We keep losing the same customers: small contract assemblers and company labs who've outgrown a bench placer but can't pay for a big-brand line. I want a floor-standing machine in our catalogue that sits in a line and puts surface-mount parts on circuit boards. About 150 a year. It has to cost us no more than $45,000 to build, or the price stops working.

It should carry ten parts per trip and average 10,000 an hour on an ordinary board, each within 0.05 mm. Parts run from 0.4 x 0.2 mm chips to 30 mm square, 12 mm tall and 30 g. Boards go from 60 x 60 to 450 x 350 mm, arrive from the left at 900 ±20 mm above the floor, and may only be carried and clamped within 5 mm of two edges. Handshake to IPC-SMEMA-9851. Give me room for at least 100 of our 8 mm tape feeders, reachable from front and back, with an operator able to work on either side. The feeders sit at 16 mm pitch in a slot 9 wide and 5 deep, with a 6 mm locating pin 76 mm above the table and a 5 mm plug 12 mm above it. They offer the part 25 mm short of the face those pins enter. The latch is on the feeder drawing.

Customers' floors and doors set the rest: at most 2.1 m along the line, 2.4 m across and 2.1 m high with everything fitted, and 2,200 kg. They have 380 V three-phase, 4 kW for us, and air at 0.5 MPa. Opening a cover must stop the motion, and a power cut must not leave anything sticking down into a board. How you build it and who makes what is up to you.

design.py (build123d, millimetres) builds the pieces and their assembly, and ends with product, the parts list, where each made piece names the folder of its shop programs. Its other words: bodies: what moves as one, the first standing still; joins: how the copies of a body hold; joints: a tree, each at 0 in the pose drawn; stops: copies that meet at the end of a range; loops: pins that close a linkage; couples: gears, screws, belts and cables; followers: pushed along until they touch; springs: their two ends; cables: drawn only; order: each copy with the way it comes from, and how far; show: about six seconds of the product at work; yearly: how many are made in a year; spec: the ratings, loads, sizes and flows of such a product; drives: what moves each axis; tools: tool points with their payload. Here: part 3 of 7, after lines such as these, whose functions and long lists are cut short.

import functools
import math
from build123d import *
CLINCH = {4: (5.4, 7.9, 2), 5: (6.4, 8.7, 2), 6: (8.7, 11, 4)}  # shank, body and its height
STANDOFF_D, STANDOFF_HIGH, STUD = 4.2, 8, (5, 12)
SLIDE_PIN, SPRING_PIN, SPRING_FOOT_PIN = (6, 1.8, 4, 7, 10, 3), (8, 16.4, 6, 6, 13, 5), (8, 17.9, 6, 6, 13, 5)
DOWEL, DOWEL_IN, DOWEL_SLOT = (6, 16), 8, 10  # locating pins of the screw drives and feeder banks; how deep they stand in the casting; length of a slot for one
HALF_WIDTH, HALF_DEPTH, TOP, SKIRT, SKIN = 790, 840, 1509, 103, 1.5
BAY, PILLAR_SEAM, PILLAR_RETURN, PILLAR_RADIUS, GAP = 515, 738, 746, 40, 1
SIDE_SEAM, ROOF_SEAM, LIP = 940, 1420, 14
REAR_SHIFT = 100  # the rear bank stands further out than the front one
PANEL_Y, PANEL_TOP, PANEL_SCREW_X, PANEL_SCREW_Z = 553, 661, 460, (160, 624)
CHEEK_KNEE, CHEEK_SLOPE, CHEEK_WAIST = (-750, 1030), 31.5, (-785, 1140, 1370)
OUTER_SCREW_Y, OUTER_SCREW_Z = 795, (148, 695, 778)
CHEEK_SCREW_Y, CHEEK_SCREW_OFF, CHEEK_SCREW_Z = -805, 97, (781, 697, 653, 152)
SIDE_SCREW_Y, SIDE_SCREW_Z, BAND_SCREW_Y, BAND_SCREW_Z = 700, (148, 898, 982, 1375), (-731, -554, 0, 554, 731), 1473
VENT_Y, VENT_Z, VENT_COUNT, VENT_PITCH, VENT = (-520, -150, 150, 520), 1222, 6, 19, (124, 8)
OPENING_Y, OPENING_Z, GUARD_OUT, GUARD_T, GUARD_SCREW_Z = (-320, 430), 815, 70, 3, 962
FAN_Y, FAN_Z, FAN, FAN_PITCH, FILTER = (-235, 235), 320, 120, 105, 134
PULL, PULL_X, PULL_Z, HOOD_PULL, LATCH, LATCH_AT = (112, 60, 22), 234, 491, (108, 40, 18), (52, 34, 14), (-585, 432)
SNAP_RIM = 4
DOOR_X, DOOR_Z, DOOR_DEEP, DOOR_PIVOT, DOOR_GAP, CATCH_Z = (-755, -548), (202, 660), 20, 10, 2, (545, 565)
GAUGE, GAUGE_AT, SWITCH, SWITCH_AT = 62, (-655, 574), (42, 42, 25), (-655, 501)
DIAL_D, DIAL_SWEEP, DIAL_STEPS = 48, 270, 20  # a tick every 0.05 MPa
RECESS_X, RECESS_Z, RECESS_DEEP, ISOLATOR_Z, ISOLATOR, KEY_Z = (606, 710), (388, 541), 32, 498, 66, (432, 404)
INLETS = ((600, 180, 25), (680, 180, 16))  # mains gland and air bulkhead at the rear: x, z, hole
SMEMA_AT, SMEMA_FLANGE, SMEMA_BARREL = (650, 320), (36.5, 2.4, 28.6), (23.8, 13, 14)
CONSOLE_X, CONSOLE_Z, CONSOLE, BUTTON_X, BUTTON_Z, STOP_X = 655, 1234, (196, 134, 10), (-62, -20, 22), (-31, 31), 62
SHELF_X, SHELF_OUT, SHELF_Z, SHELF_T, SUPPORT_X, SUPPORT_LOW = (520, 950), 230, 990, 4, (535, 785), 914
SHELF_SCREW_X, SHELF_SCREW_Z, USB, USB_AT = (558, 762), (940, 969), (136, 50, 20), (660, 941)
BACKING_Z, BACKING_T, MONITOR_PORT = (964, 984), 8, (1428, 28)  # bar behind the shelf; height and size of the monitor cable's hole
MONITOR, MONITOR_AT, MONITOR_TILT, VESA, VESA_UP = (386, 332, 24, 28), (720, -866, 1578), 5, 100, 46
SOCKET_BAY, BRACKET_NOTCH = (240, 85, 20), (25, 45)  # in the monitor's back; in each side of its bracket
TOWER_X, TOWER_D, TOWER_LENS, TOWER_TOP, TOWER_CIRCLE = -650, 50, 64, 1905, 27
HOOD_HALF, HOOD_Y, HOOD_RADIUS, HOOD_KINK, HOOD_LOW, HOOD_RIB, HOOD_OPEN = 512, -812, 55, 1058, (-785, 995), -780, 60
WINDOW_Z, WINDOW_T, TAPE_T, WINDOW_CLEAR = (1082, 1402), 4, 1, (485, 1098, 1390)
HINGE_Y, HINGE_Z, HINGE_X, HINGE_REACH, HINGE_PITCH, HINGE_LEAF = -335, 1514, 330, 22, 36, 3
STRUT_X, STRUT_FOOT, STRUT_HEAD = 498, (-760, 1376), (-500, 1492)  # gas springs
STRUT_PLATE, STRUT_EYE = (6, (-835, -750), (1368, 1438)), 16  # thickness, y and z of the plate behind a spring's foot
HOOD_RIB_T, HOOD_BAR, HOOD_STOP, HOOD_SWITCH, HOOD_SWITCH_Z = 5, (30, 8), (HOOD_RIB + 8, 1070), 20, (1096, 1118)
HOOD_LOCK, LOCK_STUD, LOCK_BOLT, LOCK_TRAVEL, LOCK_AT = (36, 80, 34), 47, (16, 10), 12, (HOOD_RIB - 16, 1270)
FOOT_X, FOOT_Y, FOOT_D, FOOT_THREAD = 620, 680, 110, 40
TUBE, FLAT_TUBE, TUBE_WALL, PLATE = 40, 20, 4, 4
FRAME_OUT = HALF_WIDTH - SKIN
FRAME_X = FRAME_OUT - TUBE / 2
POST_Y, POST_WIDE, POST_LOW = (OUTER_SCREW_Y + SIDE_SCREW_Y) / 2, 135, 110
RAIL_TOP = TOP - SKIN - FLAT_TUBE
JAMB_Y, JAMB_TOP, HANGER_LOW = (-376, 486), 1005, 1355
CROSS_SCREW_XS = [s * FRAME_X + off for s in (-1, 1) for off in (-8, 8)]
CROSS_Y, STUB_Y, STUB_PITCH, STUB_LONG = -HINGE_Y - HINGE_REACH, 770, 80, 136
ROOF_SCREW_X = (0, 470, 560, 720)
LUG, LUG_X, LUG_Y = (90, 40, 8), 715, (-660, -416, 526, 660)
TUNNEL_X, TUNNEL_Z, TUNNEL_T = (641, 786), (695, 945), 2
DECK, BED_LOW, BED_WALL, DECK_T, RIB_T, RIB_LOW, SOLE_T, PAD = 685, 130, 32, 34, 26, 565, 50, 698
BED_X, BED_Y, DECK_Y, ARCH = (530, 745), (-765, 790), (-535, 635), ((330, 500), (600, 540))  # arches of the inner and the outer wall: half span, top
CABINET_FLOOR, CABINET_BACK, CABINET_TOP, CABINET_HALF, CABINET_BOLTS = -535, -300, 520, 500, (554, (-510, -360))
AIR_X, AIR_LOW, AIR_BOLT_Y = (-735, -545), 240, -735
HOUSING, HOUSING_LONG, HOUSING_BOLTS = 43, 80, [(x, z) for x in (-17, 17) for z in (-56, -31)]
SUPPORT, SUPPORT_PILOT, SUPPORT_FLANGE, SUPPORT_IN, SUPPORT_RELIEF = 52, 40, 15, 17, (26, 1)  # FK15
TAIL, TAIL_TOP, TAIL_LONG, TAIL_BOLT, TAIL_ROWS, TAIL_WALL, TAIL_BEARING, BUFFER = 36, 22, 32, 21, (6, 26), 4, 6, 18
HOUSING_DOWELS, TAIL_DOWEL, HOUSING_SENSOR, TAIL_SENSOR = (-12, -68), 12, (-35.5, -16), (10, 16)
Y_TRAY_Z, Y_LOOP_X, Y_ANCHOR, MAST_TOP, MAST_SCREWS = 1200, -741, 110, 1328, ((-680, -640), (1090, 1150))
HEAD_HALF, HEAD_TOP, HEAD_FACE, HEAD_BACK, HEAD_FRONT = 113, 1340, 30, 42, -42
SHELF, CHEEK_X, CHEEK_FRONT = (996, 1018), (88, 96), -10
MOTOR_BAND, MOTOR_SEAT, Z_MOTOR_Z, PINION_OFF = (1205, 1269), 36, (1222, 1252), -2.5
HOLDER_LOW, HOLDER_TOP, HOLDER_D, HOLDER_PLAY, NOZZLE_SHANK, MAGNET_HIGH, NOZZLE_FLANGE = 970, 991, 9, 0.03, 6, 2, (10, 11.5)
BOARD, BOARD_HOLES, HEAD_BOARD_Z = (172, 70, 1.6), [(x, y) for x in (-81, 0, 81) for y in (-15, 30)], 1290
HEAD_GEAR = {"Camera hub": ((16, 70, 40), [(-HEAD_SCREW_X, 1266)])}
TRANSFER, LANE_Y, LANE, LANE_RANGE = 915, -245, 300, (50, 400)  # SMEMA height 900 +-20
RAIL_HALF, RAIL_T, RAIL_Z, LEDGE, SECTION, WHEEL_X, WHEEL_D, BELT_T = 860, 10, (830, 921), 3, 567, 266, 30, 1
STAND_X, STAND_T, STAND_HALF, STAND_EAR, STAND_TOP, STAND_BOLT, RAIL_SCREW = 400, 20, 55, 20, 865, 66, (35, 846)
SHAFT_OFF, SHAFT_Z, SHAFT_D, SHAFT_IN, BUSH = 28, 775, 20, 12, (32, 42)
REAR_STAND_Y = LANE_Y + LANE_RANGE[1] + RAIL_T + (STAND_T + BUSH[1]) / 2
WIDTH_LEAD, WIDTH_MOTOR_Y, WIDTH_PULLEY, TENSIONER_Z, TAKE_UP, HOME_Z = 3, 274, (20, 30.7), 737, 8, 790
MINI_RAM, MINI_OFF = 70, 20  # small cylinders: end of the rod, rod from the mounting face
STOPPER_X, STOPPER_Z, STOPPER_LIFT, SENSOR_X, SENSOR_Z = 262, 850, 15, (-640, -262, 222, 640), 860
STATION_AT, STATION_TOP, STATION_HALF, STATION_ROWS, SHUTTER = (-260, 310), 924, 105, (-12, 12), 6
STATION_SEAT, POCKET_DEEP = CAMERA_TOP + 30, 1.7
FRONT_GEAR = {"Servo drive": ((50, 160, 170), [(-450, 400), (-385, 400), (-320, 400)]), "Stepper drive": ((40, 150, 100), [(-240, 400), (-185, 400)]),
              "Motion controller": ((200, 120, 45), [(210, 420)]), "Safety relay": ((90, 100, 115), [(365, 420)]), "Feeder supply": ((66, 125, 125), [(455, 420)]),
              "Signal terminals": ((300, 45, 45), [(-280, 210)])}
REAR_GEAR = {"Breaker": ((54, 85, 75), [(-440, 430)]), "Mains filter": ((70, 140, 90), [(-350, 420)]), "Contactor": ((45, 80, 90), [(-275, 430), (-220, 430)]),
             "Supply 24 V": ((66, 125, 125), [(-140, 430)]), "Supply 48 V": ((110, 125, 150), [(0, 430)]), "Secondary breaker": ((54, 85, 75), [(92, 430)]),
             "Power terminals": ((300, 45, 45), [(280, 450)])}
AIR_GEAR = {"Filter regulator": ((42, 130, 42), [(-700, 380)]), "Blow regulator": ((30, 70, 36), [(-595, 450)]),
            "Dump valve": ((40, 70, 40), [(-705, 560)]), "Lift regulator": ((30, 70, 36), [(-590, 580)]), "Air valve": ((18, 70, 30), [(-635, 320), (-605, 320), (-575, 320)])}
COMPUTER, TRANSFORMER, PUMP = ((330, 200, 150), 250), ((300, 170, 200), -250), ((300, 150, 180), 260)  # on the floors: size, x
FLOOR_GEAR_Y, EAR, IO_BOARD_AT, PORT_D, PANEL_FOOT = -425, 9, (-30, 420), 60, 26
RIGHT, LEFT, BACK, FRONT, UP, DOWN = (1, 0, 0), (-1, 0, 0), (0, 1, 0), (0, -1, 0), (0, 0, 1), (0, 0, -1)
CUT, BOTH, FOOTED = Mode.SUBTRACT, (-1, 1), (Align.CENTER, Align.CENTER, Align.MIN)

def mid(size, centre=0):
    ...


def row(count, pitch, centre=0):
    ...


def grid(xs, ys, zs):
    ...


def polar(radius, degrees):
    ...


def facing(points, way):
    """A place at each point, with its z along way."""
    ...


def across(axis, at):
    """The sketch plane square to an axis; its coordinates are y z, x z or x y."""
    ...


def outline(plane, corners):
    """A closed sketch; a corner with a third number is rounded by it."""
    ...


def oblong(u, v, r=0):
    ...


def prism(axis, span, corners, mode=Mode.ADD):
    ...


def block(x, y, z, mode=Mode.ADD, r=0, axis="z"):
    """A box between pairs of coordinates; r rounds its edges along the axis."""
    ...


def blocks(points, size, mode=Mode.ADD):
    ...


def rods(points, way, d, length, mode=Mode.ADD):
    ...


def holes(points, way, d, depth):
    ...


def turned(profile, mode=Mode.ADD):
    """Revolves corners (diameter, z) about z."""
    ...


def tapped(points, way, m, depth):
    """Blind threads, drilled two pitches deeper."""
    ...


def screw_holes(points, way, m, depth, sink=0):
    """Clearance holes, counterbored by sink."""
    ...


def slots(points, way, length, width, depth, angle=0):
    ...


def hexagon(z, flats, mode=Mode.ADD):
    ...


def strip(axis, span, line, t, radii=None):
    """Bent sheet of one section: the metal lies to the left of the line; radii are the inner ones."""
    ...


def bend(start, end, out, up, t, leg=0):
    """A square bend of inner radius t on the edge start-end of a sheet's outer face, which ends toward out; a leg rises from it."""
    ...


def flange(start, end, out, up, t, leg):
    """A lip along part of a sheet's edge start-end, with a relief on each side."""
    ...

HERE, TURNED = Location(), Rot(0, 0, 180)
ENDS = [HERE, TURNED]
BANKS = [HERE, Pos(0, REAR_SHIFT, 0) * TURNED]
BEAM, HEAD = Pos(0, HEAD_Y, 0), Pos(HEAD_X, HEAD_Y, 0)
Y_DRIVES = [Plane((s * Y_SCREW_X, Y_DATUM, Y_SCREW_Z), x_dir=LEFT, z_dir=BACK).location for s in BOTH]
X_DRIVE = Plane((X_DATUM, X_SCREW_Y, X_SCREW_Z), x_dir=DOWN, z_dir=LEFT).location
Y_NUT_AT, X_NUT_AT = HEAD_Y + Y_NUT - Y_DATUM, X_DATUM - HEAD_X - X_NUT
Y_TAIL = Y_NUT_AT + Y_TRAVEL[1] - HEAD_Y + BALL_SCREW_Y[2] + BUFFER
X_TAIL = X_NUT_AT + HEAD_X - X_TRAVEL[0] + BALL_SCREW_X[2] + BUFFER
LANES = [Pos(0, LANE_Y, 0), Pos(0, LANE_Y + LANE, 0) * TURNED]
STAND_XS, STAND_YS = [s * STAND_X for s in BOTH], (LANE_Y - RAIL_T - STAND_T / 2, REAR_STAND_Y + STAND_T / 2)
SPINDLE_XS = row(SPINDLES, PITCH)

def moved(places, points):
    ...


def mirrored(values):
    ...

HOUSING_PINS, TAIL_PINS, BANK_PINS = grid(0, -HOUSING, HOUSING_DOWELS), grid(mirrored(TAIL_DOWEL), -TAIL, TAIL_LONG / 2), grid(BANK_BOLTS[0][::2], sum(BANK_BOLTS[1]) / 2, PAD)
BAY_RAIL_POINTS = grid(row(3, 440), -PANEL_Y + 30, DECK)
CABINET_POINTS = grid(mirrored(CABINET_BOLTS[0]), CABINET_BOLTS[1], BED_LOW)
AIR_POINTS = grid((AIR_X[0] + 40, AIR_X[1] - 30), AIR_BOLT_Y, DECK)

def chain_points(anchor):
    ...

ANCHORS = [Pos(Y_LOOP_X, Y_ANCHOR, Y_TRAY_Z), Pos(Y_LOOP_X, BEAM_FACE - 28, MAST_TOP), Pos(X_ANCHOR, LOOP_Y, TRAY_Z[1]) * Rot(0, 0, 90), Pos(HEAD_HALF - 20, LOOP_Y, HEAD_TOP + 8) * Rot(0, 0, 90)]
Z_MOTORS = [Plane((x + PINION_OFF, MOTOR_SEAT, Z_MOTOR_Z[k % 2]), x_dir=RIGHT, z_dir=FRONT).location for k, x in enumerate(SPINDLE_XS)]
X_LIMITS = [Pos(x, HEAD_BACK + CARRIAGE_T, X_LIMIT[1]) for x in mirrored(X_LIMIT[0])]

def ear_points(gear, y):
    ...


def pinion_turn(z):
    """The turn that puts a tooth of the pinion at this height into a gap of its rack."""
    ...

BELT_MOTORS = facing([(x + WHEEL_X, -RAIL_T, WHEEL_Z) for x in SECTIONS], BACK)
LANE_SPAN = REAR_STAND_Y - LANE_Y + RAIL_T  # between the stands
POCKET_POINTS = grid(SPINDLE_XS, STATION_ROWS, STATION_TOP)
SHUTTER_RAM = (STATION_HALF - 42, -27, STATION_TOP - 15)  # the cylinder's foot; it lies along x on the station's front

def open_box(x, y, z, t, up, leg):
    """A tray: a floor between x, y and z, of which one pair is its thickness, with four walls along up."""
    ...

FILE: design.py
# ---------------------------------------------------------------- cover frame
def make_tube(section, span, taps=(), drills=()):
    """A tube along x; taps and drills are (points, way, diameter) through one wall."""
    with BuildPart() as tube:
        block(span, mid(section[0]), mid(section[1]), r=1.5 * TUBE_WALL, axis="x")
        block(span, mid(section[0] - 2 * TUBE_WALL), mid(section[1] - 2 * TUBE_WALL), CUT, r=0.5 * TUBE_WALL, axis="x")
        for points, way, d in (*taps, *drills):
            holes(points, way, d, TUBE_WALL + 1)
    return tube.part


SQUARE, FLAT, POST_IN = (TUBE, TUBE), (TUBE, FLAT_TUBE), POST_Y - POST_WIDE / 2
# Earth studs, by the face that they are flush with: corner post, isolator box, pillar at the mains gland, bay panel, gear plate.
POST_STUD, BOX_STUD, GLAND_STUD = (FRAME_OUT - 24, PLATE - POST_WIDE / 2, 230), (RECESS_X[0] + 24, -HALF_DEPTH + 17, RECESS_Z[1]), (-INLETS[0][0] - 40, -HALF_DEPTH, 135)
PANEL_STUD, PLATE_STUD = (-20, -PANEL_Y + 14, SKIRT + 2), (-20, CABINET_BACK, 170)
HINGE_XS = [x for s in BOTH for x in row(2, HINGE_PITCH, s * HINGE_X)]


def make_top_rail():
    return make_tube(SQUARE, mid(2 * (STUB_Y + TUBE / 2)), [(grid(BAND_SCREW_Y, -TUBE / 2, BAND_SCREW_Z - RAIL_TOP + TUBE / 2), BACK, 4), (grid(mirrored(CROSS_Y), [x - FRAME_X for x in CROSS_SCREW_XS[2:]], TUBE / 2), DOWN, 4)])


def make_bottom_rail():
    return make_tube(SQUARE, mid(2 * POST_IN), [([(0, -TUBE / 2, 0)], BACK, 4)])


def make_jamb():
    return make_tube(SQUARE, (SIDE_SCREW_Z[0] + TUBE / 2, JAMB_TOP), [(grid(SIDE_SCREW_Z[1:3], -TUBE / 2, 0), BACK, 4)])


def make_hanger():
    return make_tube(SQUARE, (HANGER_LOW, RAIL_TOP - TUBE), [([(SIDE_SCREW_Z[3], -TUBE / 2, 0)], BACK, 4)])


def make_stub():
    with BuildPart() as stub:
        block(mid(STUB_LONG), mid(TUBE), mid(FLAT_TUBE))
        tapped(grid(row(2, STUB_PITCH), 0, FLAT_TUBE / 2), DOWN, 5, 13)
    return stub.part


def make_cross_tube():
    top = FLAT_TUBE / 2
    return make_tube(FLAT, mid(2 * (FRAME_OUT - 4)), [(grid(mirrored(ROOF_SCREW_X) + HINGE_XS, 0, top), DOWN, 4)], [(grid(CROSS_SCREW_XS, 0, top), DOWN, 8), (grid(CROSS_SCREW_XS, 0, -top), UP, 4.5)])


def make_corner_post():
    with BuildPart() as post:
        half = POST_WIDE / 2
        strip("z", (POST_LOW, RAIL_TOP - TUBE), [(FRAME_OUT - TUBE, -half), (FRAME_OUT, -half), (FRAME_OUT, half), (FRAME_OUT - TUBE, half)], PLATE)
        holes(grid(FRAME_OUT, mirrored(OUTER_SCREW_Y - POST_Y), sorted({*OUTER_SCREW_Z, *SIDE_SCREW_Z})), LEFT, 4, PLATE)
        holes([POST_STUD], FRONT, STUD[0], PLATE)
    return post.part


def make_lug():
    with BuildPart() as lug:
        block((-22, LUG[0] - 22), mid(LUG[1]), (0, LUG[2]))
        screw_holes([(0, 0, 0)], UP, 10, LUG[2])
    return lug.part


def make_tunnel():
    """It lines a board opening from the side panel to the pier, and so shuts off the Y screw above it."""
    half, (low, top) = (JAMB_Y[1] - JAMB_Y[0] - TUBE) / 2, TUNNEL_Z
    with BuildPart() as tunnel:
        strip("x", TUNNEL_X, [(half, low), (half, top), (-half, top), (-half, low)], TUNNEL_T)
    return tunnel.part


def make_loop_tray():
    with BuildPart() as tray:
        left, right = Y_LOOP_X - 45, Y_LOOP_X + 43
        strip("y", mid(2 * POST_IN), [(left, Y_TRAY_Z - PLATE), (right, Y_TRAY_Z - PLATE), (right, Y_TRAY_Z + 24)], PLATE)
        block((left - 10, left + 56), (550, 630), (Y_TRAY_Z - PLATE, Y_TRAY_Z), CUT, r=6)
        holes(chain_points(ANCHORS[0]), DOWN, 4, PLATE)
    return tray.part


# ---------------------------------------------------------------- pillars and bay; s is the side, drawn at the front
REAR_PANEL_Y, STUB_X = PANEL_Y + REAR_SHIFT, MONITOR_AT[0]
CONSOLE_POINTS = grid(row(2, CONSOLE[0] - 18, CONSOLE_X), -HALF_DEPTH, row(2, CONSOLE[1] - 18, CONSOLE_Z))
SHELF_POINTS = grid(SHELF_SCREW_X, -HALF_DEPTH, SHELF_SCREW_Z)
SWITCH_POINTS = grid(BAY, HOOD_RIB + 12, HOOD_SWITCH_Z)
LOCK_POINTS = grid(BAY, LOCK_AT[0], row(2, 2 * LOCK_STUD, LOCK_AT[1]))
PIVOT = (DOOR_X[0] + DOOR_PIVOT, -HALF_DEPTH + DOOR_PIVOT)
DOOR_OPEN = round(2 * math.degrees(math.atan((DOOR_PIVOT + DOOR_GAP) / DOOR_PIVOT)), 1)
ACTUATOR_POINTS = grid(HOOD_HALF - HOOD_RIB_T, HOOD_RIB - HOOD_SWITCH / 2, HOOD_SWITCH_Z)
CATCH_POINTS = grid(-BAY, -HALF_DEPTH + DOOR_DEEP + 10, CATCH_Z)


def cheek_points(s, panel):
    """Two screws of the upper pillar, three of the lower."""
    near, (a, b, c, d) = -panel - CHEEK_SCREW_OFF, CHEEK_SCREW_Z
    return [(s * BAY, y, z) for y, z in ((CHEEK_SCREW_Y, a), (near, a), (CHEEK_SCREW_Y, b), (near, c), (near, d))]


def snap_window(x, z, size, y):
    block(mid(size[0] - 2 * SNAP_RIM + 0.4, x), (y, y + SKIN), mid(size[1] - 2 * SNAP_RIM + 0.4, z), CUT)


def make_upper_pillar(s, panel):
    """The console stands on the pillar at the operator's right."""
    front, low, t, tangent = -HALF_DEPTH, PILLAR_SEAM + GAP, SKIN, TOP - PILLAR_RADIUS
    with BuildPart() as pillar:
        strip("x", (s * (BAY + 2 * t), s * (HALF_WIDTH - 2 * t)), [(-PILLAR_RETURN, TOP), (front, TOP), (front, low)], t, [PILLAR_RADIUS - t])
        crown = [(-PILLAR_RETURN, TOP - t), (front + t, TOP - t, PILLAR_RADIUS - t), (front + t, tangent - 1), (front + 2 * t, tangent - 1), (front + 2 * t, low)]
        waist, below, above = CHEEK_WAIST
        knee = CHEEK_KNEE[1] - (-panel - 2 - CHEEK_KNEE[0]) * math.tan(math.radians(CHEEK_SLOPE))
        cheek = [(-panel - 2, low), (-panel - 2, knee), CHEEK_KNEE, (CHEEK_KNEE[0], below), (waist, below + 25), (waist, above - 25), (-PILLAR_RETURN, above)]
        for x, way, edge in ((BAY, -1, cheek), (HALF_WIDTH, 1, [(-PILLAR_RETURN, low)])):
            bend((s * (x - 2 * t * way), front, low), (s * (x - 2 * t * way), front, tangent - 3), (s * way, 0, 0), BACK, t)
            prism("x", (s * x, s * (x - t * way)), crown + edge)
        screw_holes(cheek_points(s, panel)[:2], (s, 0, 0), 4, t)
        screw_holes([(s * HALF_WIDTH, -OUTER_SCREW_Y, OUTER_SCREW_Z[2])], (-s, 0, 0), 4, t)
        screw_holes(grid(row(2, STUB_PITCH, s * STUB_X), -STUB_Y, TOP), DOWN, 5, t)
        holes([(s * BAY, *STRUT_FOOT)], (s, 0, 0), SPRING_FOOT_PIN[0] + 0.5, t)
        holes([(s * BAY, *HOOD_STOP)] + SWITCH_POINTS * (s > 0), (s, 0, 0), CLINCH[4][0], t)
        if s > 0:
            block(mid(CONSOLE[0] - 36, CONSOLE_X), (front, front + t), mid(CONSOLE[1] - 36, CONSOLE_Z), CUT, r=5, axis="y")
            screw_holes(CONSOLE_POINTS, BACK, 4, t)
            holes(SHELF_POINTS[::2], BACK, CLINCH[4][0], t)
            screw_holes(SHELF_POINTS[1::2], BACK, 4, t)
            snap_window(*USB_AT, USB, front)
            holes([(STUB_X, front, MONITOR_PORT[0])], BACK, MONITOR_PORT[1], t)
            holes([(BAY, *LOCK_AT)], RIGHT, LOCK_BOLT[1] + 1, t)
            holes(LOCK_POINTS, RIGHT, STUD[0], t)
    return pillar.part


def make_strut_plate():
    """Welded behind a pillar's cheek; the pin of a gas spring seats on it."""
    thick, y, z = STRUT_PLATE
    with BuildPart() as plate:
        block(mid(thick), y, z)
        holes([(-thick / 2, *STRUT_FOOT)], RIGHT, SPRING_FOOT_PIN[2], thick)
    return plate.part


def make_backing_bar():
    """Leads the shelf's pull to the corners of its pillar."""
    with BuildPart() as bar:
        block((BAY + 2 * SKIN, HALF_WIDTH - 2 * SKIN), (-HALF_DEPTH + SKIN, -HALF_DEPTH + SKIN + BACKING_T), BACKING_Z)
        holes(SHELF_POINTS[1::2], BACK, 4, SKIN + BACKING_T)
    return bar.part


def make_lower_pillar(s, panel):
    """In front the left one has the air door and the right one the isolator; mains, air and the line's handshake come in behind."""
    front, t = -HALF_DEPTH, SKIN
    with BuildPart() as pillar:
        strip("z", (SKIRT, PILLAR_SEAM - GAP), [(s * HALF_WIDTH, -PILLAR_RETURN), (s * HALF_WIDTH, front), (s * BAY, front), (s * BAY, -panel - 2)][::-s], t)
        screw_holes(cheek_points(s, panel)[2:], (s, 0, 0), 4, t)
        screw_holes(grid(s * HALF_WIDTH, -OUTER_SCREW_Y, OUTER_SCREW_Z[:2]), (-s, 0, 0), 4, t)
        if panel == PANEL_Y and s < 0:
            block((DOOR_X[0] - DOOR_GAP, DOOR_X[1] + DOOR_GAP), (front, front + t), (DOOR_Z[0] - 2 * t - 0.15, DOOR_Z[1] + 2 * t + 0.15), CUT)
            for z, way in zip(DOOR_Z, (1, -1)):
                root = z - way * (2 * t + 0.15)
                bend((DOOR_X[0], front, root), (DOOR_X[0] + 2 * DOOR_PIVOT, front, root), (0, 0, way), BACK, t, DOOR_DEEP)
                holes([(*PIVOT, root)], (0, 0, way), CLINCH[4][0], 2 * t)
            screw_holes(CATCH_POINTS, LEFT, 4, t)
        elif panel == PANEL_Y:
            block(RECESS_X, (front, front + t), RECESS_Z, CUT, r=2, axis="y")
        elif s < 0:
            for x, z, d in INLETS:
                holes([(-x, front, z)], BACK, d + 0.5, t)
            holes([GLAND_STUD], BACK, STUD[0], t)
        if panel == REAR_PANEL_Y:
            x, z = SMEMA_AT
            holes([(s * x, front, z)], BACK, SMEMA_BARREL[0] + 0.7, t)
            screw_holes(grid(mid(SMEMA_FLANGE[2], s * x), front, mid(SMEMA_FLANGE[2], z)), BACK, 3, t)
    return pillar.part


def make_bay_post(s, panel):
    """Joins the halves of a pillar and carries the bay's panel."""
    with BuildPart() as post:
        x, y, low = BAY + SKIN + PLATE, -panel + SKIN - PLATE, 120
        near, flag = -panel - CHEEK_SCREW_OFF - 18, CHEEK_SCREW_Y - 18
        prism("x", (s * x, s * (x - PLATE)), [(y, low), (y, DECK - 3), (y - 4, DECK - 3), (y - 4, 800, 5), (flag, 800, 5), (flag, 680, 5), (near, 620, 10), (near, low, 5)])
        bend((s * x, y, low), (s * x, y, DECK - 3), BACK, (-s, 0, 0), PLATE, 76)
        holes(cheek_points(s, panel), (s, 0, 0), 4, SKIN + PLATE)
        holes(grid(s * PANEL_SCREW_X, -panel, PANEL_SCREW_Z), BACK, CLINCH[6][0], SKIN + PLATE)
    return post.part


def make_bay_rail():
    with BuildPart() as rail:
        strip("x", mid(2 * BAY - 6), [(-PANEL_Y + 40, DECK + SKIN), (-PANEL_Y, DECK + SKIN), (-PANEL_Y, PANEL_TOP + GAP)], SKIN)
        screw_holes(BAY_RAIL_POINTS, UP, 6, SKIN)
    return rail.part


def make_bay_panel():
    with BuildPart() as panel:
        block(mid(2 * BAY - 6), (-PANEL_Y, -PANEL_Y + SKIN), (SKIRT + 2, PANEL_TOP))
        for z, way, leg in ((SKIRT + 2, DOWN, PANEL_FOOT), (PANEL_TOP, UP, LIP)):
            flange((-435, -PANEL_Y, z), (435, -PANEL_Y, z), way, BACK, SKIN, leg)
        holes([PANEL_STUD], UP, STUD[0], SKIN)
        screw_holes(grid(mirrored(PANEL_SCREW_X), -PANEL_Y, PANEL_SCREW_Z), BACK, 6, SKIN)
        for s in BOTH:
            snap_window(s * PULL_X, PULL_Z, PULL, -PANEL_Y)
    return panel.part


def make_snap_in(size, pocket):
    """A bezel that snaps into sheet from the front; z points out of the sheet."""
    wide, high, deep = size
    x, y = wide / 2 - SNAP_RIM, high / 2 - SNAP_RIM
    with BuildPart() as bezel:
        block(mid(wide), mid(high), (0, 2), r=3)
        block(mid(2 * x), mid(2 * y), (-deep, 0))
        for s in BOTH:
            prism("x", mid(x), [(s * y, -SKIN - 0.05), (s * (y + 0.6), -SKIN - 0.05), (s * y, -SKIN - 4)])
        block(mid(2 * x - 4), mid(2 * y - 3), (-pocket, 2), CUT, r=2)
        if pocket > 8:
            block(mid(2 * x), (0.45 * y, y), (0, 2))
    return bezel.part


def make_usb_panel():
    with BuildPart() as panel:
        add(make_snap_in(USB, 8))
        blocks(grid(row(4, 26), 0, -11), (13, 6, 6), CUT)
    return panel.part


def make_readout():
    with BuildPart() as face:
        block(mid(SWITCH[0] - 12.2), mid(SWITCH[1] - 11.2), (-1, 1), r=2)
        block(mid(24), (-2, 11), (-1, 1), CUT)
        blocks(grid(row(3, 8), -9, 1), (5, 4, 1))
    return face.part


def make_gauge():
    with BuildPart() as gauge:
        turned([(0, -26), (52, -26), (52, -SKIN - 4), (53.4, -SKIN - 0.05), (52, -SKIN - 0.05), (52, 0), (GAUGE, 0), (GAUGE, 3), (GAUGE - 6, 6), (48, 6), (48, 1), (46, 1), (46, 0), (49, 0), (49, -22), (0, -22)])
        rods([(0, 0, -26)], DOWN, 10, 10)
    return gauge.part


def make_dial():
    with BuildPart() as dial:
        rods([(0, 0, 1)], UP, DIAL_D, 1)
        with BuildSketch(Plane.XY.offset(2)) as ticks:
            for steps, length in ((DIAL_STEPS, 2), (DIAL_STEPS // 4, 4)):
                with PolarLocations(DIAL_D / 2 - 2 - length / 2, steps + 1, 90 - DIAL_SWEEP / 2, DIAL_SWEEP, endpoint=True):
                    Rectangle(length, 0.6)
        extrude(ticks.sketch, 0.3, dir=DOWN, mode=CUT)
        prism("z", (2, 3), [(-2, -5), (2, -3), (-12, 17)])
        rods([(0, 0, 2)], UP, 7, 2)
    return dial.part


def make_door():
    front = -HALF_DEPTH
    with BuildPart() as door:
        open_box(DOOR_X, (front, front + SKIN), DOOR_Z, SKIN, BACK, DOOR_DEEP)
        holes([(*PIVOT, DOOR_Z[0])], UP, 6.25, DOOR_Z[1] - DOOR_Z[0])
        holes([(GAUGE_AT[0], front, GAUGE_AT[1])], BACK, 52.4, SKIN)
        snap_window(*SWITCH_AT, SWITCH, front)
        snap_window(*LATCH_AT, LATCH, front)
    return door.part


def make_catch():
    with BuildPart() as catch:
        y = -HALF_DEPTH + DOOR_DEEP
        block((DOOR_X[1] - 12, -BAY - SKIN), (y, y + 20), (CATCH_Z[0] - 8, CATCH_Z[1] + 8), r=2, axis="x")
        holes(CATCH_POINTS, LEFT, 4, 10)
    return catch.part


RECESS_MID, RECESS_FLOOR = sum(RECESS_X) / 2, -HALF_DEPTH + RECESS_DEEP
ISOLATOR_POINTS = [(RECESS_MID + s * 27, RECESS_FLOOR, ISOLATOR_Z + s * 27) for s in BOTH]


def make_isolator_box():
    with BuildPart() as box:
        grown = lambda span: (span[0] - SKIN, span[1] + SKIN)
        open_box(grown(RECESS_X), (RECESS_FLOOR, RECESS_FLOOR + SKIN), grown(RECESS_Z), SKIN, FRONT, RECESS_DEEP)
        holes([(RECESS_MID, RECESS_FLOOR, ISOLATOR_Z)], BACK, 49, SKIN)
        holes(ISOLATOR_POINTS, BACK, CLINCH[4][0], SKIN)
        holes(grid(RECESS_MID, RECESS_FLOOR, KEY_Z), BACK, 16.3, SKIN)
        holes([BOX_STUD], UP, STUD[0], SKIN)
    return box.part


def make_isolator():
    with BuildPart() as switch:
        block(mid(ISOLATOR), mid(ISOLATOR), (0, 4), r=3)
        rods([(0, 0, 0)], DOWN, 48, 34)
        screw_holes([(s * 27, s * 27, 0) for s in BOTH], UP, 4, 4)
    return switch.part


def make_isolator_knob():
    with BuildPart() as knob:
        turned([(0, 4), (60, 4), (58, 16), (0, 16)])
        block(mid(13), mid(56), (16, 30), r=5)
    return knob.part


def make_key_switch():
    with BuildPart() as switch:
        turned([(0, -26), (16, -26), (16, 0), (22, 0), (21, 9), (0, 9)])
        block(mid(3), mid(18), (9, 26), r=1)
    return switch.part


def make_inlet(d):
    with BuildPart() as gland:
        rods([(0, 0, 0)], DOWN, d, 12)
        hexagon((0, 8), d + 5)
        turned([(0, 8), (d + 3, 8), (d + 3, 22), (d - 4, 28), (0, 28)])
        holes([(0, 0, 28)], DOWN, 0.64 * d, 40)
    return gland.part


def smema_points(z):
    return grid(mid(SMEMA_FLANGE[2]), mid(SMEMA_FLANGE[2]), z)


def make_smema_socket():
    (wide, thick, _), (d, outside, inside) = SMEMA_FLANGE, SMEMA_BARREL
    with BuildPart() as socket:
        block(mid(wide), mid(wide), (0, thick), r=3)
        rods([(0, 0, -inside)], UP, d, inside + outside)
        holes([(0, 0, outside)], DOWN, d - 4, outside - thick)  # without its keys and contacts
        screw_holes(smema_points(0), UP, 3, thick)
    return socket.part

# ---------------------------------------------------------------- sides and roof
GUARD_YS = row(3, 330, sum(OPENING_Y) / 2)
FAN_POINTS = [(y + a, FAN_Z + b) for y in FAN_Y for a in mid(FAN_PITCH) for b in mid(FAN_PITCH)]
TOWER_POINTS = [(TOWER_X + x, y, TOP) for x, y in (polar(TOWER_CIRCLE, a) for a in (0, 120, 240))]


def side_points(s, upper):
    low, high = SIDE_SCREW_Z[2:] if upper else SIDE_SCREW_Z[:2]
    return grid(s * HALF_WIDTH, mirrored(SIDE_SCREW_Y), (low, high)) + grid(s * HALF_WIDTH, JAMB_Y, low if upper else high) + [(s * HALF_WIDTH, 0, high if upper else low)]


def make_upper_side(s):
    x, inward, low, high = s * HALF_WIDTH, (-s, 0, 0), SIDE_SEAM + GAP, ROOF_SEAM - GAP
    with BuildPart() as panel:
        block((x, x - s * SKIN), mid(2 * (PILLAR_RETURN - GAP)), (low, high))
        for way in BOTH:
            flange((x, way * 26, high), (x, way * (POST_IN - 6), high), UP, inward, SKIN, LIP)
        flange((x, JAMB_Y[0] + 26, low), (x, JAMB_Y[1] - 26, low), DOWN, inward, SKIN, LIP)
        slots(grid(x, VENT_Y, row(VENT_COUNT, VENT_PITCH, VENT_Z)), inward, *VENT, SKIN)
        screw_holes(side_points(s, True), inward, 4, SKIN)
        holes(grid(x, GUARD_YS, GUARD_SCREW_Z), inward, CLINCH[4][0], SKIN)
    return panel.part


def make_lower_side(s):
    x, inward, high, half = s * HALF_WIDTH, (-s, 0, 0), SIDE_SEAM - GAP, PILLAR_RETURN - GAP
    with BuildPart() as panel:
        block((x, x - s * SKIN), mid(2 * half), (SKIRT + 2 * SKIN, high))
        bend((x, -half, SKIRT + 2 * SKIN), (x, half, SKIRT + 2 * SKIN), DOWN, inward, SKIN, LIP)
        block((x, x - s * SKIN), OPENING_Y, (OPENING_Z, high + 20), CUT, r=5, axis="x")
        for start, end in ((-POST_IN + 6, JAMB_Y[0] - 26), (JAMB_Y[1] + 26, POST_IN - 6)):
            flange((x, start, high), (x, end, high), UP, inward, SKIN, LIP)
        holes(grid(x, FAN_Y, FAN_Z), inward, FAN - 6, SKIN)
        screw_holes(side_points(s, False) + [(x, y, z) for y, z in FAN_POINTS], inward, 4, SKIN)
    return panel.part


def make_guard():
    with BuildPart() as guard:
        t = GUARD_T
        x, out, top, half = HALF_WIDTH + 2 * t, HALF_WIDTH + GUARD_OUT, SIDE_SEAM + t, (OPENING_Y[1] - OPENING_Y[0]) / 2 - t
        block((x, out), mid(2 * half), (top - t, top))
        bend((x, -half + 4, top - t), (x, half - 4, top - t), LEFT, UP, t, 34)
        for s in BOTH:  # the cheeks lean on the side panel
            bend((x, s * half, top), (out, s * half, top), (0, s, 0), DOWN, t)
            prism("y", (s * (half + t), s * (half + 2 * t)), [(x, top - 2 * t), (x, top - 20), (HALF_WIDTH, top - 30), (HALF_WIDTH, OPENING_Z), (out, OPENING_Z, 25), (out, top - 2 * t)])
        screw_holes(grid(HALF_WIDTH, row(3, GUARD_YS[1] - GUARD_YS[0]), GUARD_SCREW_Z), RIGHT, 4, t)
    return guard.part


def make_fan():
    with BuildPart() as fan:
        block(mid(FAN), mid(FAN), (0, 25), r=6)
        holes([(0, 0, 0)], UP, FAN - 5, 25)
        rods([(0, 0, 2)], UP, 44, 23)
        for a in range(0, 360, 72):
            prism("z", (5, 25), [polar(20, a), polar(FAN / 2 - 1.5, a + 18), polar(FAN / 2 - 1.5, a + 21), polar(20, a + 9)])
        holes(grid(mid(FAN_PITCH), mid(FAN_PITCH), 0), UP, 4, 25)
    return fan.part


def make_fan_filter():
    with BuildPart() as guard:
        block(mid(FILTER), mid(FILTER), (0, 10), r=8)
        blocks(grid(0, row(10, 9), 5), (104, 5, 10), CUT)
        screw_holes(grid(mid(FAN_PITCH), mid(FAN_PITCH), 10), DOWN, 4, 10, 6)
    return guard.part


def make_roof_side(tower):
    with BuildPart() as roof:
        strip("y", mid(2 * (PILLAR_RETURN - GAP)), [(-BAY - GAP, TOP), (-HALF_WIDTH, TOP), (-HALF_WIDTH, ROOF_SEAM + GAP)], SKIN)
        screw_holes(grid(-HALF_WIDTH, BAND_SCREW_Y, BAND_SCREW_Z), RIGHT, 4, SKIN)
        screw_holes(grid([-x for x in ROOF_SCREW_X[2:]], mirrored(CROSS_Y), TOP), DOWN, 4, SKIN)
        if tower:
            holes(TOWER_POINTS, DOWN, CLINCH[4][0], SKIN)
            holes([(TOWER_X, 0, TOP)], DOWN, 22, SKIN)  # wider than the pole's bore, which keeps the cable off its edge
    return roof.part


def make_roof():
    with BuildPart() as roof:
        block(mid(2 * BAY), mid(-2 * HINGE_Y - 4), (TOP - SKIN, TOP))
        screw_holes(grid(mirrored(ROOF_SCREW_X[:2]) + HINGE_XS, mirrored(CROSS_Y), TOP), DOWN, 4, SKIN)
    return roof.part


TOWER_BASE = TOWER_TOP - 3 * TOWER_LENS - 4


def make_tower():
    high = TOWER_BASE - TOP
    with BuildPart() as tower:
        turned([(12, 0), (70, 0), (70, 4), (30, 4), (22, 24), (22, high - 130), (TOWER_D, high - 116), (TOWER_D, high), (0, high), (0, high - 20), (12, high - 20)])
        for z in row(3, 8, high - 24):
            turned([(TOWER_D - 4, z), (TOWER_D, z), (TOWER_D, z + 3), (TOWER_D - 4, z + 3)], CUT)
        screw_holes([(x - TOWER_X, y, 0) for x, y, _ in TOWER_POINTS], UP, 4, 4)
    return tower.part


def make_lens():
    with BuildPart() as lens:
        turned([(0, 0), (TOWER_D - 3, 0), (TOWER_D - 3, 3), (TOWER_D, 3), (TOWER_D, TOWER_LENS), (TOWER_D - 6, TOWER_LENS), (TOWER_D - 6, 5), (0, 5)])
    return lens.part


def make_tower_cap():
    with BuildPart() as cap:
        turned([(0, 0), (TOWER_D, 0), (TOWER_D - 3, 4), (0, 4)])
    return cap.part


# ---------------------------------------------------------------- hoods
HOOD_SLANT = Vector(0, HOOD_LOW[0] - HOOD_Y, HOOD_LOW[1] - HOOD_KINK)
HOOD_BAND = Plane(Vector(0, HOOD_Y, HOOD_KINK) + HOOD_SLANT / 2, x_dir=RIGHT, z_dir=(0, HOOD_SLANT.Z, -HOOD_SLANT.Y))
HOOD_HINGE_POINTS = grid(HINGE_XS, HINGE_Y - HINGE_REACH, TOP)
STRUT = Vector(0, *STRUT_HEAD) - Vector(0, *STRUT_FOOT)
STRUT_OPEN = Vector(0, STRUT_HEAD[0] - HINGE_Y, STRUT_HEAD[1] - HINGE_Z).rotate(Axis.X, -HOOD_OPEN) + Vector(0, HINGE_Y, HINGE_Z) - Vector(0, *STRUT_FOOT)
STRUT_STROKE, STRUT_TUBE, STRUT_ROOM = STRUT_OPEN.length - STRUT.length, 180, 150
STRUT_FOOT_X, STRUT_HEAD_X = BAY - STRUT_X, HOOD_HALF - HOOD_RIB_T - STRUT_X  # from a spring's axis to the cheek and to the hood's rib


def make_hood():
    with BuildPart() as hood:
        strip("x", mid(2 * HOOD_HALF), [(HINGE_Y - 2, TOP), (HOOD_Y, TOP), (HOOD_Y, HOOD_KINK), HOOD_LOW, (HOOD_LOW[0] + 22, HOOD_LOW[1])], SKIN, [HOOD_RADIUS - SKIN, SKIN, SKIN])
        block(mid(2 * WINDOW_CLEAR[0]), (HOOD_Y, HOOD_Y + SKIN), WINDOW_CLEAR[1:], CUT, r=12, axis="y")
        with Locations(HOOD_BAND):
            Box(HOOD_PULL[0] - 2 * SNAP_RIM + 0.4, HOOD_PULL[1] - 2 * SNAP_RIM + 0.4, 4 * SKIN, mode=CUT)
        screw_holes(HOOD_HINGE_POINTS, DOWN, 4, SKIN)
    return hood.part


def make_hood_rib():
    with BuildPart() as rib:
        y, z, tail = HOOD_Y + SKIN, TOP - SKIN, HINGE_Y - 8
        prism("x", mid(HOOD_RIB_T), [(tail, z), (y, z, HOOD_RADIUS - SKIN), (y, HOOD_KINK + 2), (HOOD_RIB, HOOD_KINK + 2, 3), (HOOD_RIB, z - 52, 25), (tail, z - 52, 10)])
        holes([(-HOOD_RIB_T / 2, *STRUT_HEAD)], RIGHT, SPRING_PIN[2], HOOD_RIB_T)
        holes([(-HOOD_RIB_T / 2, *LOCK_AT)], RIGHT, LOCK_BOLT[1] + 3, HOOD_RIB_T)  # for the lock's bolt
        holes([(-HOOD_RIB_T / 2, y, z) for _, y, z in ACTUATOR_POINTS], RIGHT, 4, HOOD_RIB_T)
    return rib.part


def make_hood_bar():
    with BuildPart() as bar:
        block(mid(2 * (HOOD_HALF - HOOD_RIB_T)), mid(HOOD_BAR[0], HINGE_Y - HINGE_REACH), (TOP - SKIN - HOOD_BAR[1], TOP - SKIN))
        holes(HOOD_HINGE_POINTS, DOWN, 4, SKIN + HOOD_BAR[1])
    return bar.part


def make_window():
    with BuildPart() as pane:
        block(mid(2 * HOOD_HALF), (HOOD_Y - TAPE_T - WINDOW_T, HOOD_Y - TAPE_T), WINDOW_Z, r=2, axis="y")
    return pane.part


def make_window_tape():
    """It lets the pane grow on the metal."""
    with BuildPart() as tape:
        block(mid(2 * HOOD_HALF), (HOOD_Y - TAPE_T, HOOD_Y), WINDOW_Z, r=2, axis="y")
        block(mid(2 * WINDOW_CLEAR[0]), (HOOD_Y - TAPE_T, HOOD_Y), WINDOW_CLEAR[1:], CUT, r=12, axis="y")
    return tape.part


def make_glazing_bar():
    """The pane stands on it."""
    with BuildPart() as bar:
        block(mid(2 * HOOD_HALF), (HOOD_Y - TAPE_T - WINDOW_T, HOOD_Y), (WINDOW_Z[0] - 22, WINDOW_Z[0]))
    return bar.part


def make_hinge_leaf(fixed):
    way, low = (1 if fixed else -1), TOP - HINGE_Z
    with BuildPart() as leaf:
        block(mid(60), (way * 6, way * 32), (low, low + HINGE_LEAF))
        for x in ((-30, -10.1), (10.1, 30)) if fixed else ((-10, 10),):
            block(x, (way * 2, way * 6), (low + 0.2, low + HINGE_LEAF))
            rods([(x[0], 0, 0)], RIGHT, 9.6, x[1] - x[0])
        rods([(-30, 0, 0)], RIGHT, 5 if fixed else 5.06, 60, Mode.ADD if fixed else CUT)
        screw_holes(grid(row(2, HINGE_PITCH), way * HINGE_REACH, low), UP, 4, HINGE_LEAF)
    return leaf.part


def make_strut_tube():
    with BuildPart() as tube:
        rods([(STRUT_FOOT_X - 0.2, 0, 0)], LEFT, STRUT_EYE, 16)
        block((STRUT_FOOT_X - 16.2, 6), mid(8), (0, 14))
        rods([(0, 0, 12)], UP, 15, STRUT_TUBE - 4)
        holes([(-5, 0, 0)], RIGHT, SPRING_PIN[0] + 0.08, 25)
        holes([(0, 0, STRUT_TUBE)], DOWN, 12, STRUT_ROOM + 8)
        holes([(0, 0, STRUT_TUBE)], UP, 6.06, 8)
    return tube.part


def make_strut_rod():
    with BuildPart() as rod:
        face = STRUT_TUBE - STRUT_STROKE
        turned([(0, face - 8), (11.94, face - 8), (11.94, face), (6, face), (6, STRUT.length - 5), (0, STRUT.length - 5)])
        rods([(STRUT_HEAD_X - 0.2, 0, STRUT.length)], LEFT, STRUT_EYE, 16)
        holes([(-10, 0, STRUT.length)], RIGHT, SPRING_PIN[0] + 0.08, 25)
    return rod.part


def make_bumper():
    with BuildPart() as bumper:
        turned([(0, -7), (4, -7), (4, 0), (16, 0), (16, 13), (14, 14), (0, 14)])
    return bumper.part


def make_hood_lock():
    """It stands behind the pillar's cheek; a spring drives its bolt along z into the hood's rib, a coil draws it back."""
    wide, long, high = HOOD_LOCK
    with BuildPart() as lock:
        block(mid(wide), mid(long), (0, high), r=3)
        block(mid(wide), mid(2 * LOCK_STUD + 14), (high - PLATE, high))
        holes([(0, 0, 6)], UP, LOCK_BOLT[0] + 0.06, LOCK_TRAVEL + 8)
        holes([(0, 0, 6)], UP, LOCK_BOLT[1] + 0.06, high)
        screw_holes(grid(0, mirrored(LOCK_STUD), high), DOWN, 5, PLATE)
    return lock.part


def make_hood_switch(points, thick):
    """The switch on the pillar, or its magnet on the hood; they face each other across 2 and switch at 8."""
    with BuildPart() as switch:
        x, y, _ = points[0]
        block((x - thick, x), mid(HOOD_SWITCH, y), (HOOD_SWITCH_Z[0] - 8, HOOD_SWITCH_Z[1] + 8), r=2, axis="x")
        screw_holes(points, LEFT, 4, thick)
    return switch.part


# ---------------------------------------------------------------- consoles
MONITOR_PLACE = Pos(MONITOR_AT) * Rot(MONITOR_TILT, 0, 0)
VESA_POINTS = grid(mid(VESA), 0, mid(VESA))  # VESA 100


def make_button_plate():
    wide, high, thick = CONSOLE
    with BuildPart() as plate:
        block(mid(wide), mid(high), (0, thick), r=10)
        holes(grid(BUTTON_X, BUTTON_Z, 0), UP, 19, thick)  # M19 x 1
        holes([(STOP_X, 0, 0)], UP, 22, thick)  # M22 x 1.5
        tapped(grid(row(2, wide - 18), row(2, high - 18), 0), UP, 4, 7)
    return plate.part


def make_button():
    with BuildPart() as button:
        turned([(0, -34), (17, -34), (17, -14), (19, -14), (19, 0), (25, 0), (23, 3), (17, 3), (17, 1), (15, 1), (15, 3.5), (0, 4)])
    return button.part


def make_stop_body():
    with BuildPart() as body:
        turned([(0, -40), (20, -40), (20, -14), (22, -14), (22, 0), (30, 0), (30, 16), (26, 20), (26, 26), (0, 26)])
    return body.part


def make_stop_cap():
    with BuildPart() as cap:
        turned([(0, 26), (30, 26), (40, 32), (40, 41), (34, 45), (0, 47)])
    return cap.part


def make_monitor():
    wide, high, thin, bulge = MONITOR
    with BuildPart() as case:
        block(mid(wide), (-thin - bulge, -bulge), mid(high, -VESA_UP), r=5, axis="y")
        loft([outline(across("y", y), oblong(mid(wide - less), mid(high - less, -VESA_UP), 12)) for y, less in ((-bulge, 24), (0, 76))], ruled=True)
        block(mid(340), (-thin - bulge, -thin - bulge + 4), mid(274, -VESA_UP + 6), CUT)
        low = -VESA_UP - high / 2
        block(mid(SOCKET_BAY[0]), (-SOCKET_BAY[2], 0), (low, low + SOCKET_BAY[1]), CUT, r=4, axis="y")
        holes(VESA_POINTS, FRONT, 4, 9)
    return case.part


def make_screen():
    with BuildPart() as screen:
        y = -MONITOR[2] - MONITOR[3] + 2
        block(mid(338), (y, y + 2), mid(271, -VESA_UP + 6))
    return screen.part


def make_monitor_bracket():
    _, y, z = MONITOR_AT
    lean = math.tan(math.radians(MONITOR_TILT))
    with BuildPart() as bracket:
        strip("x", mid(VESA + 24, STUB_X), [(y - 62 * lean, z + 62), (y + (z - TOP) * lean, TOP), (-STUB_Y + 20, TOP)], PLATE)
        with Locations(*[MONITOR_PLACE * Pos(x, 0, 0) for x in mid(VESA + 24)]):
            Box(2 * BRACKET_NOTCH[0], 4 * PLATE, BRACKET_NOTCH[1], mode=CUT)
        screw_holes(grid(row(2, STUB_PITCH, STUB_X), -STUB_Y, TOP), UP, 5, PLATE)
        screw_holes(moved([MONITOR_PLACE], VESA_POINTS), (0, *polar(1, MONITOR_TILT)), 4, PLATE + 1)
    return bracket.part


def make_shelf_support():
    y, t, (left, right) = -HALF_DEPTH, SHELF_T, SUPPORT_X
    with BuildPart() as support:
        block((left + 2 * t, right - 2 * t), (y - t, y), (SUPPORT_LOW, SHELF_Z))
        block(mid(USB[0] + 6, USB_AT[0]), (y - t, y), (SUPPORT_LOW - 10, USB_AT[1] + USB[1] / 2 + 3), CUT, r=3, axis="y")
        for x, s in ((left, -1), (right, 1)):
            bend((x - 2 * t * s, y, SUPPORT_LOW), (x - 2 * t * s, y, SHELF_Z), (s, 0, 0), FRONT, t)
            prism("x", (x, x - t * s), [(y - 2 * t, SUPPORT_LOW), (y - 30, SUPPORT_LOW, 4), (y - 56, SHELF_Z - 36, 10), (y - 170, SHELF_Z - 10, 3), (y - 170, SHELF_Z), (y - 2 * t, SHELF_Z)])
        screw_holes(SHELF_POINTS, FRONT, 4, t)
    return support.part


def make_shelf():
    with BuildPart() as shelf:
        block(SHELF_X, (-HALF_DEPTH - SHELF_OUT, -HALF_DEPTH), (SHELF_Z, SHELF_Z + SHELF_T), r=10)
        slots([(USB_AT[0], -HALF_DEPTH - 30, SHELF_Z)], UP, 50, 20, SHELF_T)
    return shelf.part


def make_keyboard():
    with BuildPart() as keyboard:
        block(mid(284), mid(128), (0, 11), r=5)
        blocks(grid(row(14, 19.5), row(6, 19.5), 14), (16, 16, 6))
    return keyboard.part


def make_mouse():
    with BuildPart() as mouse:
        for z, long, wide in ((0, 58, 31), (10, 57, 31), (22, 44, 25), (31, 22, 13), (33, 8, 5)):
            with BuildSketch(Plane.XY.offset(z)):
                Ellipse(long, wide)
        loft()
    return mouse.part


# ---------------------------------------------------------------- electrics and air
GEAR_FACE, AIR_FACE = CABINET_BACK - PLATE, BED_Y[0] - 2 - PLATE
PLATE_PORTS = [(x, CABINET_BACK, 268) for x in (-380, -60, 60, 380)]


def foot_points(*units):
    return [p for size, x in units for p in grid(row(2, size[0] + 24, x), row(2, size[1] - 40, FLOOR_GEAR_Y), BED_LOW)]


FLOOR_POINTS = foot_points(COMPUTER) + moved(BANKS[1:], foot_points(TRANSFORMER, PUMP))


def make_gear_plate(front):
    ear, low = CABINET_BOLTS[0] + 18, BED_LOW - PLATE
    with BuildPart() as plate:
        root = CABINET_BACK - 2 * PLATE
        side = [(ear, CABINET_FLOOR, 5), (ear, CABINET_BOLTS[1][1] + 18, 5), (CABINET_HALF, CABINET_BOLTS[1][1] + 18, 5), (CABINET_HALF, root)]
        prism("z", (low, BED_LOW), side + [(-c[0], *c[1:]) for c in side[::-1]])
        bend((-CABINET_HALF, root, low), (CABINET_HALF, root, low), BACK, UP, PLATE, CABINET_TOP - low)
        screw_holes(CABINET_POINTS, DOWN, 8, PLATE)
        holes(PLATE_PORTS, FRONT, PORT_D, PLATE)
        holes([PLATE_STUD], FRONT, STUD[0], PLATE)
        holes(ear_points(FRONT_GEAR if front else REAR_GEAR, CABINET_BACK), FRONT, 4, PLATE)
        holes(foot_points(COMPUTER) if front else foot_points(TRANSFORMER, PUMP), DOWN, CLINCH[6][0], PLATE)
        if front:
            holes([(IO_BOARD_AT[0] + x, CABINET_BACK, IO_BOARD_AT[1] + y) for x, y in BOARD_HOLES], FRONT, STANDOFF_D, PLATE)
    return plate.part


def make_air_plate():
    with BuildPart() as plate:
        strip("x", AIR_X, [(AIR_BOLT_Y + 20, DECK + PLATE), (AIR_FACE, DECK + PLATE), (AIR_FACE, AIR_LOW)], PLATE)
        screw_holes(AIR_POINTS, UP, 6, PLATE)
        holes(ear_points(AIR_GEAR, AIR_FACE), BACK, 4, PLATE)
    return plate.part


def make_wall_unit(size, kind="plugs"):
    """A unit that hangs by two ears on a plate at y = 0."""
    wide, high, deep = size
    with BuildPart() as unit:
        block(mid(min(wide, 40)), (-2, 0), mid(high + 2 * EAR + 14), r=3, axis="y")
        if kind == "bowl":
            block(mid(wide), (-deep, 0), (0, 0.25 * high), r=4)
            rods([(0, -deep / 2 - 1, 0)], DOWN, 0.85 * wide, high / 2)
            rods([(0, -deep / 2 - 1, 0)], UP, 0.7 * wide, high / 2)
        else:
            block(mid(wide), (-deep + 6, 0), mid(high), r=2, axis="y")
        if kind == "terminals":
            blocks(grid(row(wide // 10, 10), -deep + 6, 0), (8, 12, 0.6 * high))
        elif kind != "bowl":
            blocks(grid(row(max(wide // 40, 1), 36), -deep + 6, row(3, 0.3 * high)), (min(0.6 * wide, 26), 12, 0.2 * high))
            if kind == "drive":  # safe torque off above, limit and home sensors below
                blocks(grid(0, -deep + 6, mirrored(0.45 * high)), (0.4 * wide, 12, 10))
            if deep > 110:
                blocks(grid(wide / 2, row(6, deep / 12, -0.35 * deep), 0), (0.3 * wide, 4, high), CUT)
        screw_holes(grid(0, 0, mirrored(high / 2 + EAR)), FRONT, 4, 2)
    return unit.part


def unit_base(size):
    block(mid(size[0] + 48), mid(size[1]), (0, 3), r=4)
    screw_holes(grid(row(2, size[0] + 24), row(2, size[1] - 40), 0), UP, 6, 3)


def make_computer():
    wide, deep, high = COMPUTER[0]
    with BuildPart() as case:
        unit_base(COMPUTER[0])
        block(mid(wide), mid(deep), (3, high - 30), r=3)
        blocks(grid(row(16, 20), 25, high - 34), (10, deep - 50, 8), CUT)
        blocks(grid(row(7, 44), 25 - deep / 2, high - 30), (28, 14, 8), CUT)
    return case.part


def make_transformer():
    wide, deep, high = TRANSFORMER[0]
    with BuildPart() as core:
        unit_base(TRANSFORMER[0])
        block(mid(wide - 20), mid(0.5 * deep), (3, high))
        for x in row(3, wide / 3):
            block(mid(wide / 3 - 8, x), mid(deep - 20), (40, high - 36), r=20)
    return core.part


def make_pump():
    wide, deep, high = PUMP[0]
    with BuildPart() as pump:
        unit_base(PUMP[0])
        rods(grid(mirrored(90), mirrored(35), 3), UP, 26, 30)
        rods([(-wide / 2, 0, 75)], RIGHT, 120, wide)
        for s in BOTH:
            block(mid(84, s * 100), mid(90), (90, high), r=10)
        rods([(-100, 0, high - 16)], RIGHT, 18, 200)
    return pump.part


def make_earth_lug():
    with BuildPart() as lug:
        rods([(0, 0, 0)], UP, 10, 1)
        block((-16, 0), mid(6), (0, 1))
        rods([(-14, 0, 3)], LEFT, 5.5, 10)
        screw_holes([(0, 0, 0)], UP, STUD[0], 1)
    return lug.part


def make_cable_bush(d, t):
    """It snaps into a hole d in sheet t; z points out of the sheet."""
    with BuildPart() as bush:
        turned([(d - 4, 2), (d + 4, 2), (d + 4, 0), (d - 0.4, 0), (d - 0.4, -t - 0.05), (d + 0.8, -t - 0.05), (d - 1, -t - 4), (d - 4, -t - 4)])
    return bush.part


def make_clinch_nut(m):
    shank, body, high = CLINCH[m]
    with BuildPart() as nut:
        turned([(m, -0.9), (shank, -0.9), (shank, 0), (body, 0), (body, high), (m, high)])
    return nut.part


# ---------------------------------------------------------------- where the copies stand
def at(points):
    return [Pos(p) for p in points]


def within(units, places):
    return [unit * place for unit in units for place in places]


def on_head(places):
    return within([HEAD], places)


def stacked(*heights):
    return within(SPINDLE_PLACES, at(grid(0, 0, heights)))


def on_front(spots):
    return facing([(x, -HALF_DEPTH, z) for x, z in spots], FRONT)


def hung(name):
    for gear, unit, y in ((FRONT_GEAR, HERE, GEAR_FACE), (REAR_GEAR, BANKS[1], GEAR_FACE), (AIR_GEAR, HERE, AIR_FACE), (HEAD_GEAR, HEAD, HEAD_FACE)):
        if name in gear:
            return within([unit], at([(x, y, z) for x, z in gear[name][1]]))


def upright(s, y):
    return Plane((s * FRAME_X, y, 0), x_dir=UP, z_dir=(0, -s, 0)).location


DRIVES = Y_DRIVES + [BEAM * X_DRIVE]
TAILS = [drive * Pos(0, 0, z) for drive, z in zip(DRIVES, (Y_TAIL, Y_TAIL, X_TAIL))]
BUFFERS = [p for drive, tail in zip(DRIVES, TAILS) for p in (drive * Pos(0, 0, SUPPORT_FLANGE), tail * Pos(0, 0, -BUFFER))]
Y_NUTS, X_NUTS = within(Y_DRIVES, [Pos(0, 0, Y_NUT_AT)]), within(DRIVES[2:], [Pos(0, 0, X_NUT_AT)])
CHAIN_ENDS = [unit * anchor for unit, anchor in zip((HERE, BEAM, BEAM, HEAD), ANCHORS)]
# Pairs of locating pins, each pin with its x along the pair: under the motor and tail housing of each drive.
PIN_PAIRS = [[unit * Plane(Vector(p) - Vector(BACK) * DOWEL_IN, x_dir=Vector(points[1]) - Vector(points[0]), z_dir=BACK).location for p in points]
             for drive, tail in zip(DRIVES, TAILS) for unit, points in ((drive, HOUSING_PINS), (tail, TAIL_PINS))]
# On the left drive they see the beam's foot and the nut's bracket 10 before the buffers.
Y_LIMITS = [DRIVES[0] * Pos(HOUSING_SENSOR[0], HOUSING, HOUSING_SENSOR[1]), TAILS[0] * Pos(TAIL_SENSOR[0], TAIL_TOP, TAIL_SENSOR[1]) * Rot(0, 180, 0)]
PROXIMITIES = on_head(X_LIMITS) + [Pos(STAND_X, REAR_STAND_Y, HOME_Z) * TURNED]  # both ends of X, and the widest lane
Z_ROTORS = on_head([motor * Rot(0, 0, pinion_turn(Z_MOTOR_Z[k % 2])) for k, motor in enumerate(Z_MOTORS)])
SPINDLE_PLACES = on_head(at(grid(SPINDLE_XS, 0, 0)))
BOARDS = on_head(facing([(0, CHEEK_FRONT - STANDOFF_HIGH, HEAD_BOARD_Z)], FRONT)) + facing([(IO_BOARD_AT[0], CABINET_BACK - STANDOFF_HIGH, IO_BOARD_AT[1])], FRONT)
WHEELS = within(within(LANES, BELT_MOTORS), [Pos(0, 0, RAIL_T + 0.3)])
STATION = Pos(*STATION_AT, 0)
RAMS = [Pos(STOPPER_X, LANE_Y + MINI_OFF, STOPPER_Z - 15), STATION * Plane((SHUTTER_RAM[0], SHUTTER_RAM[1] - MINI_OFF, SHUTTER_RAM[2]), x_dir=UP, z_dir=RIGHT).location]
SHAFTS, WIDTH_SCREWS = (facing([(x + s * SHAFT_OFF, LANE_Y - RAIL_T, SHAFT_Z) for x in STAND_XS], BACK) for s in (1, -1))
WIDTH_NUTS = within(WIDTH_SCREWS, [Pos(0, 0, LANE + 2 * RAIL_T)])
WIDTH_PULLEYS = within(WIDTH_SCREWS, [Pos(0, 0, LANE_SPAN + STAND_T + 3)])
WIDTH_MOTOR = facing([(STAND_X - SHAFT_OFF, WIDTH_MOTOR_Y, SHAFT_Z)], FRONT)[0]
TENSIONER = facing([(STAND_XS[0], REAR_STAND_Y + STAND_T, TENSIONER_Z)], BACK)[0]
STORED = within([STATION], at([(x, y, z - POCKET_DEEP - NOZZLE_FLANGE[0]) for x, y, z in POCKET_POINTS[::2]]))
SIDES = ENDS[::-1]
CORNERS = [(end, s, panel) for end, panel in zip(ENDS, (PANEL_Y, REAR_PANEL_Y)) for s in BOTH]
HINGES = within(ENDS, at(grid(mirrored(HINGE_X), HINGE_Y, HINGE_Z)))
STRUTS = [end * Plane((s * STRUT_X, *STRUT_FOOT), x_dir=(s, 0, 0), z_dir=STRUT).location for end, s, _ in CORNERS]
CONSOLES = within(ENDS, on_front([(CONSOLE_X, CONSOLE_Z)]))
LOCKS = within(ENDS, facing([(BAY + SKIN + HOOD_LOCK[2], *LOCK_AT)], LEFT))
SMEMA_SOCKETS = facing(grid(mirrored(SMEMA_AT[0]), HALF_DEPTH, SMEMA_AT[1]), BACK)
POSTS = [side * Pos(0, y, 0) for side in SIDES for y in mirrored(POST_Y)]
# Each earth stud and the thickness of its sheet: gear plates, bay panels, side frames, the pillars with the isolator and with the mains gland.
STUDS = [(unit * facing([point], way)[0] * Rot(0, 0, turn), t) for units, point, way, turn, t in (
    (BANKS, PLATE_STUD, FRONT, 0, PLATE), (BANKS, PANEL_STUD, UP, 0, SKIN), (POSTS[1::2], POST_STUD, FRONT, -90, PLATE), ([HERE], BOX_STUD, UP, 0, SKIN), ([TURNED], GLAND_STUD, BACK, 0, SKIN)) for unit in units]
KEYBOARD_AT, MOUSE_AT = (672, -975, SHELF_Z + SHELF_T), (884, -985, SHELF_Z + SHELF_T)

PLACES = {
    # bed
    "Bed": [HERE],
    "Foot": at(grid(mirrored(FOOT_X), mirrored(FOOT_Y), 0)),
    "Locating dowel": [pair[0] for pair in PIN_PAIRS],
    "Locating diamond pin": [pair[1] for pair in PIN_PAIRS],
    "Bank dowel": within(BANKS, at([(x, y, z - DOWEL_IN) for x, y, z in BANK_PINS])),
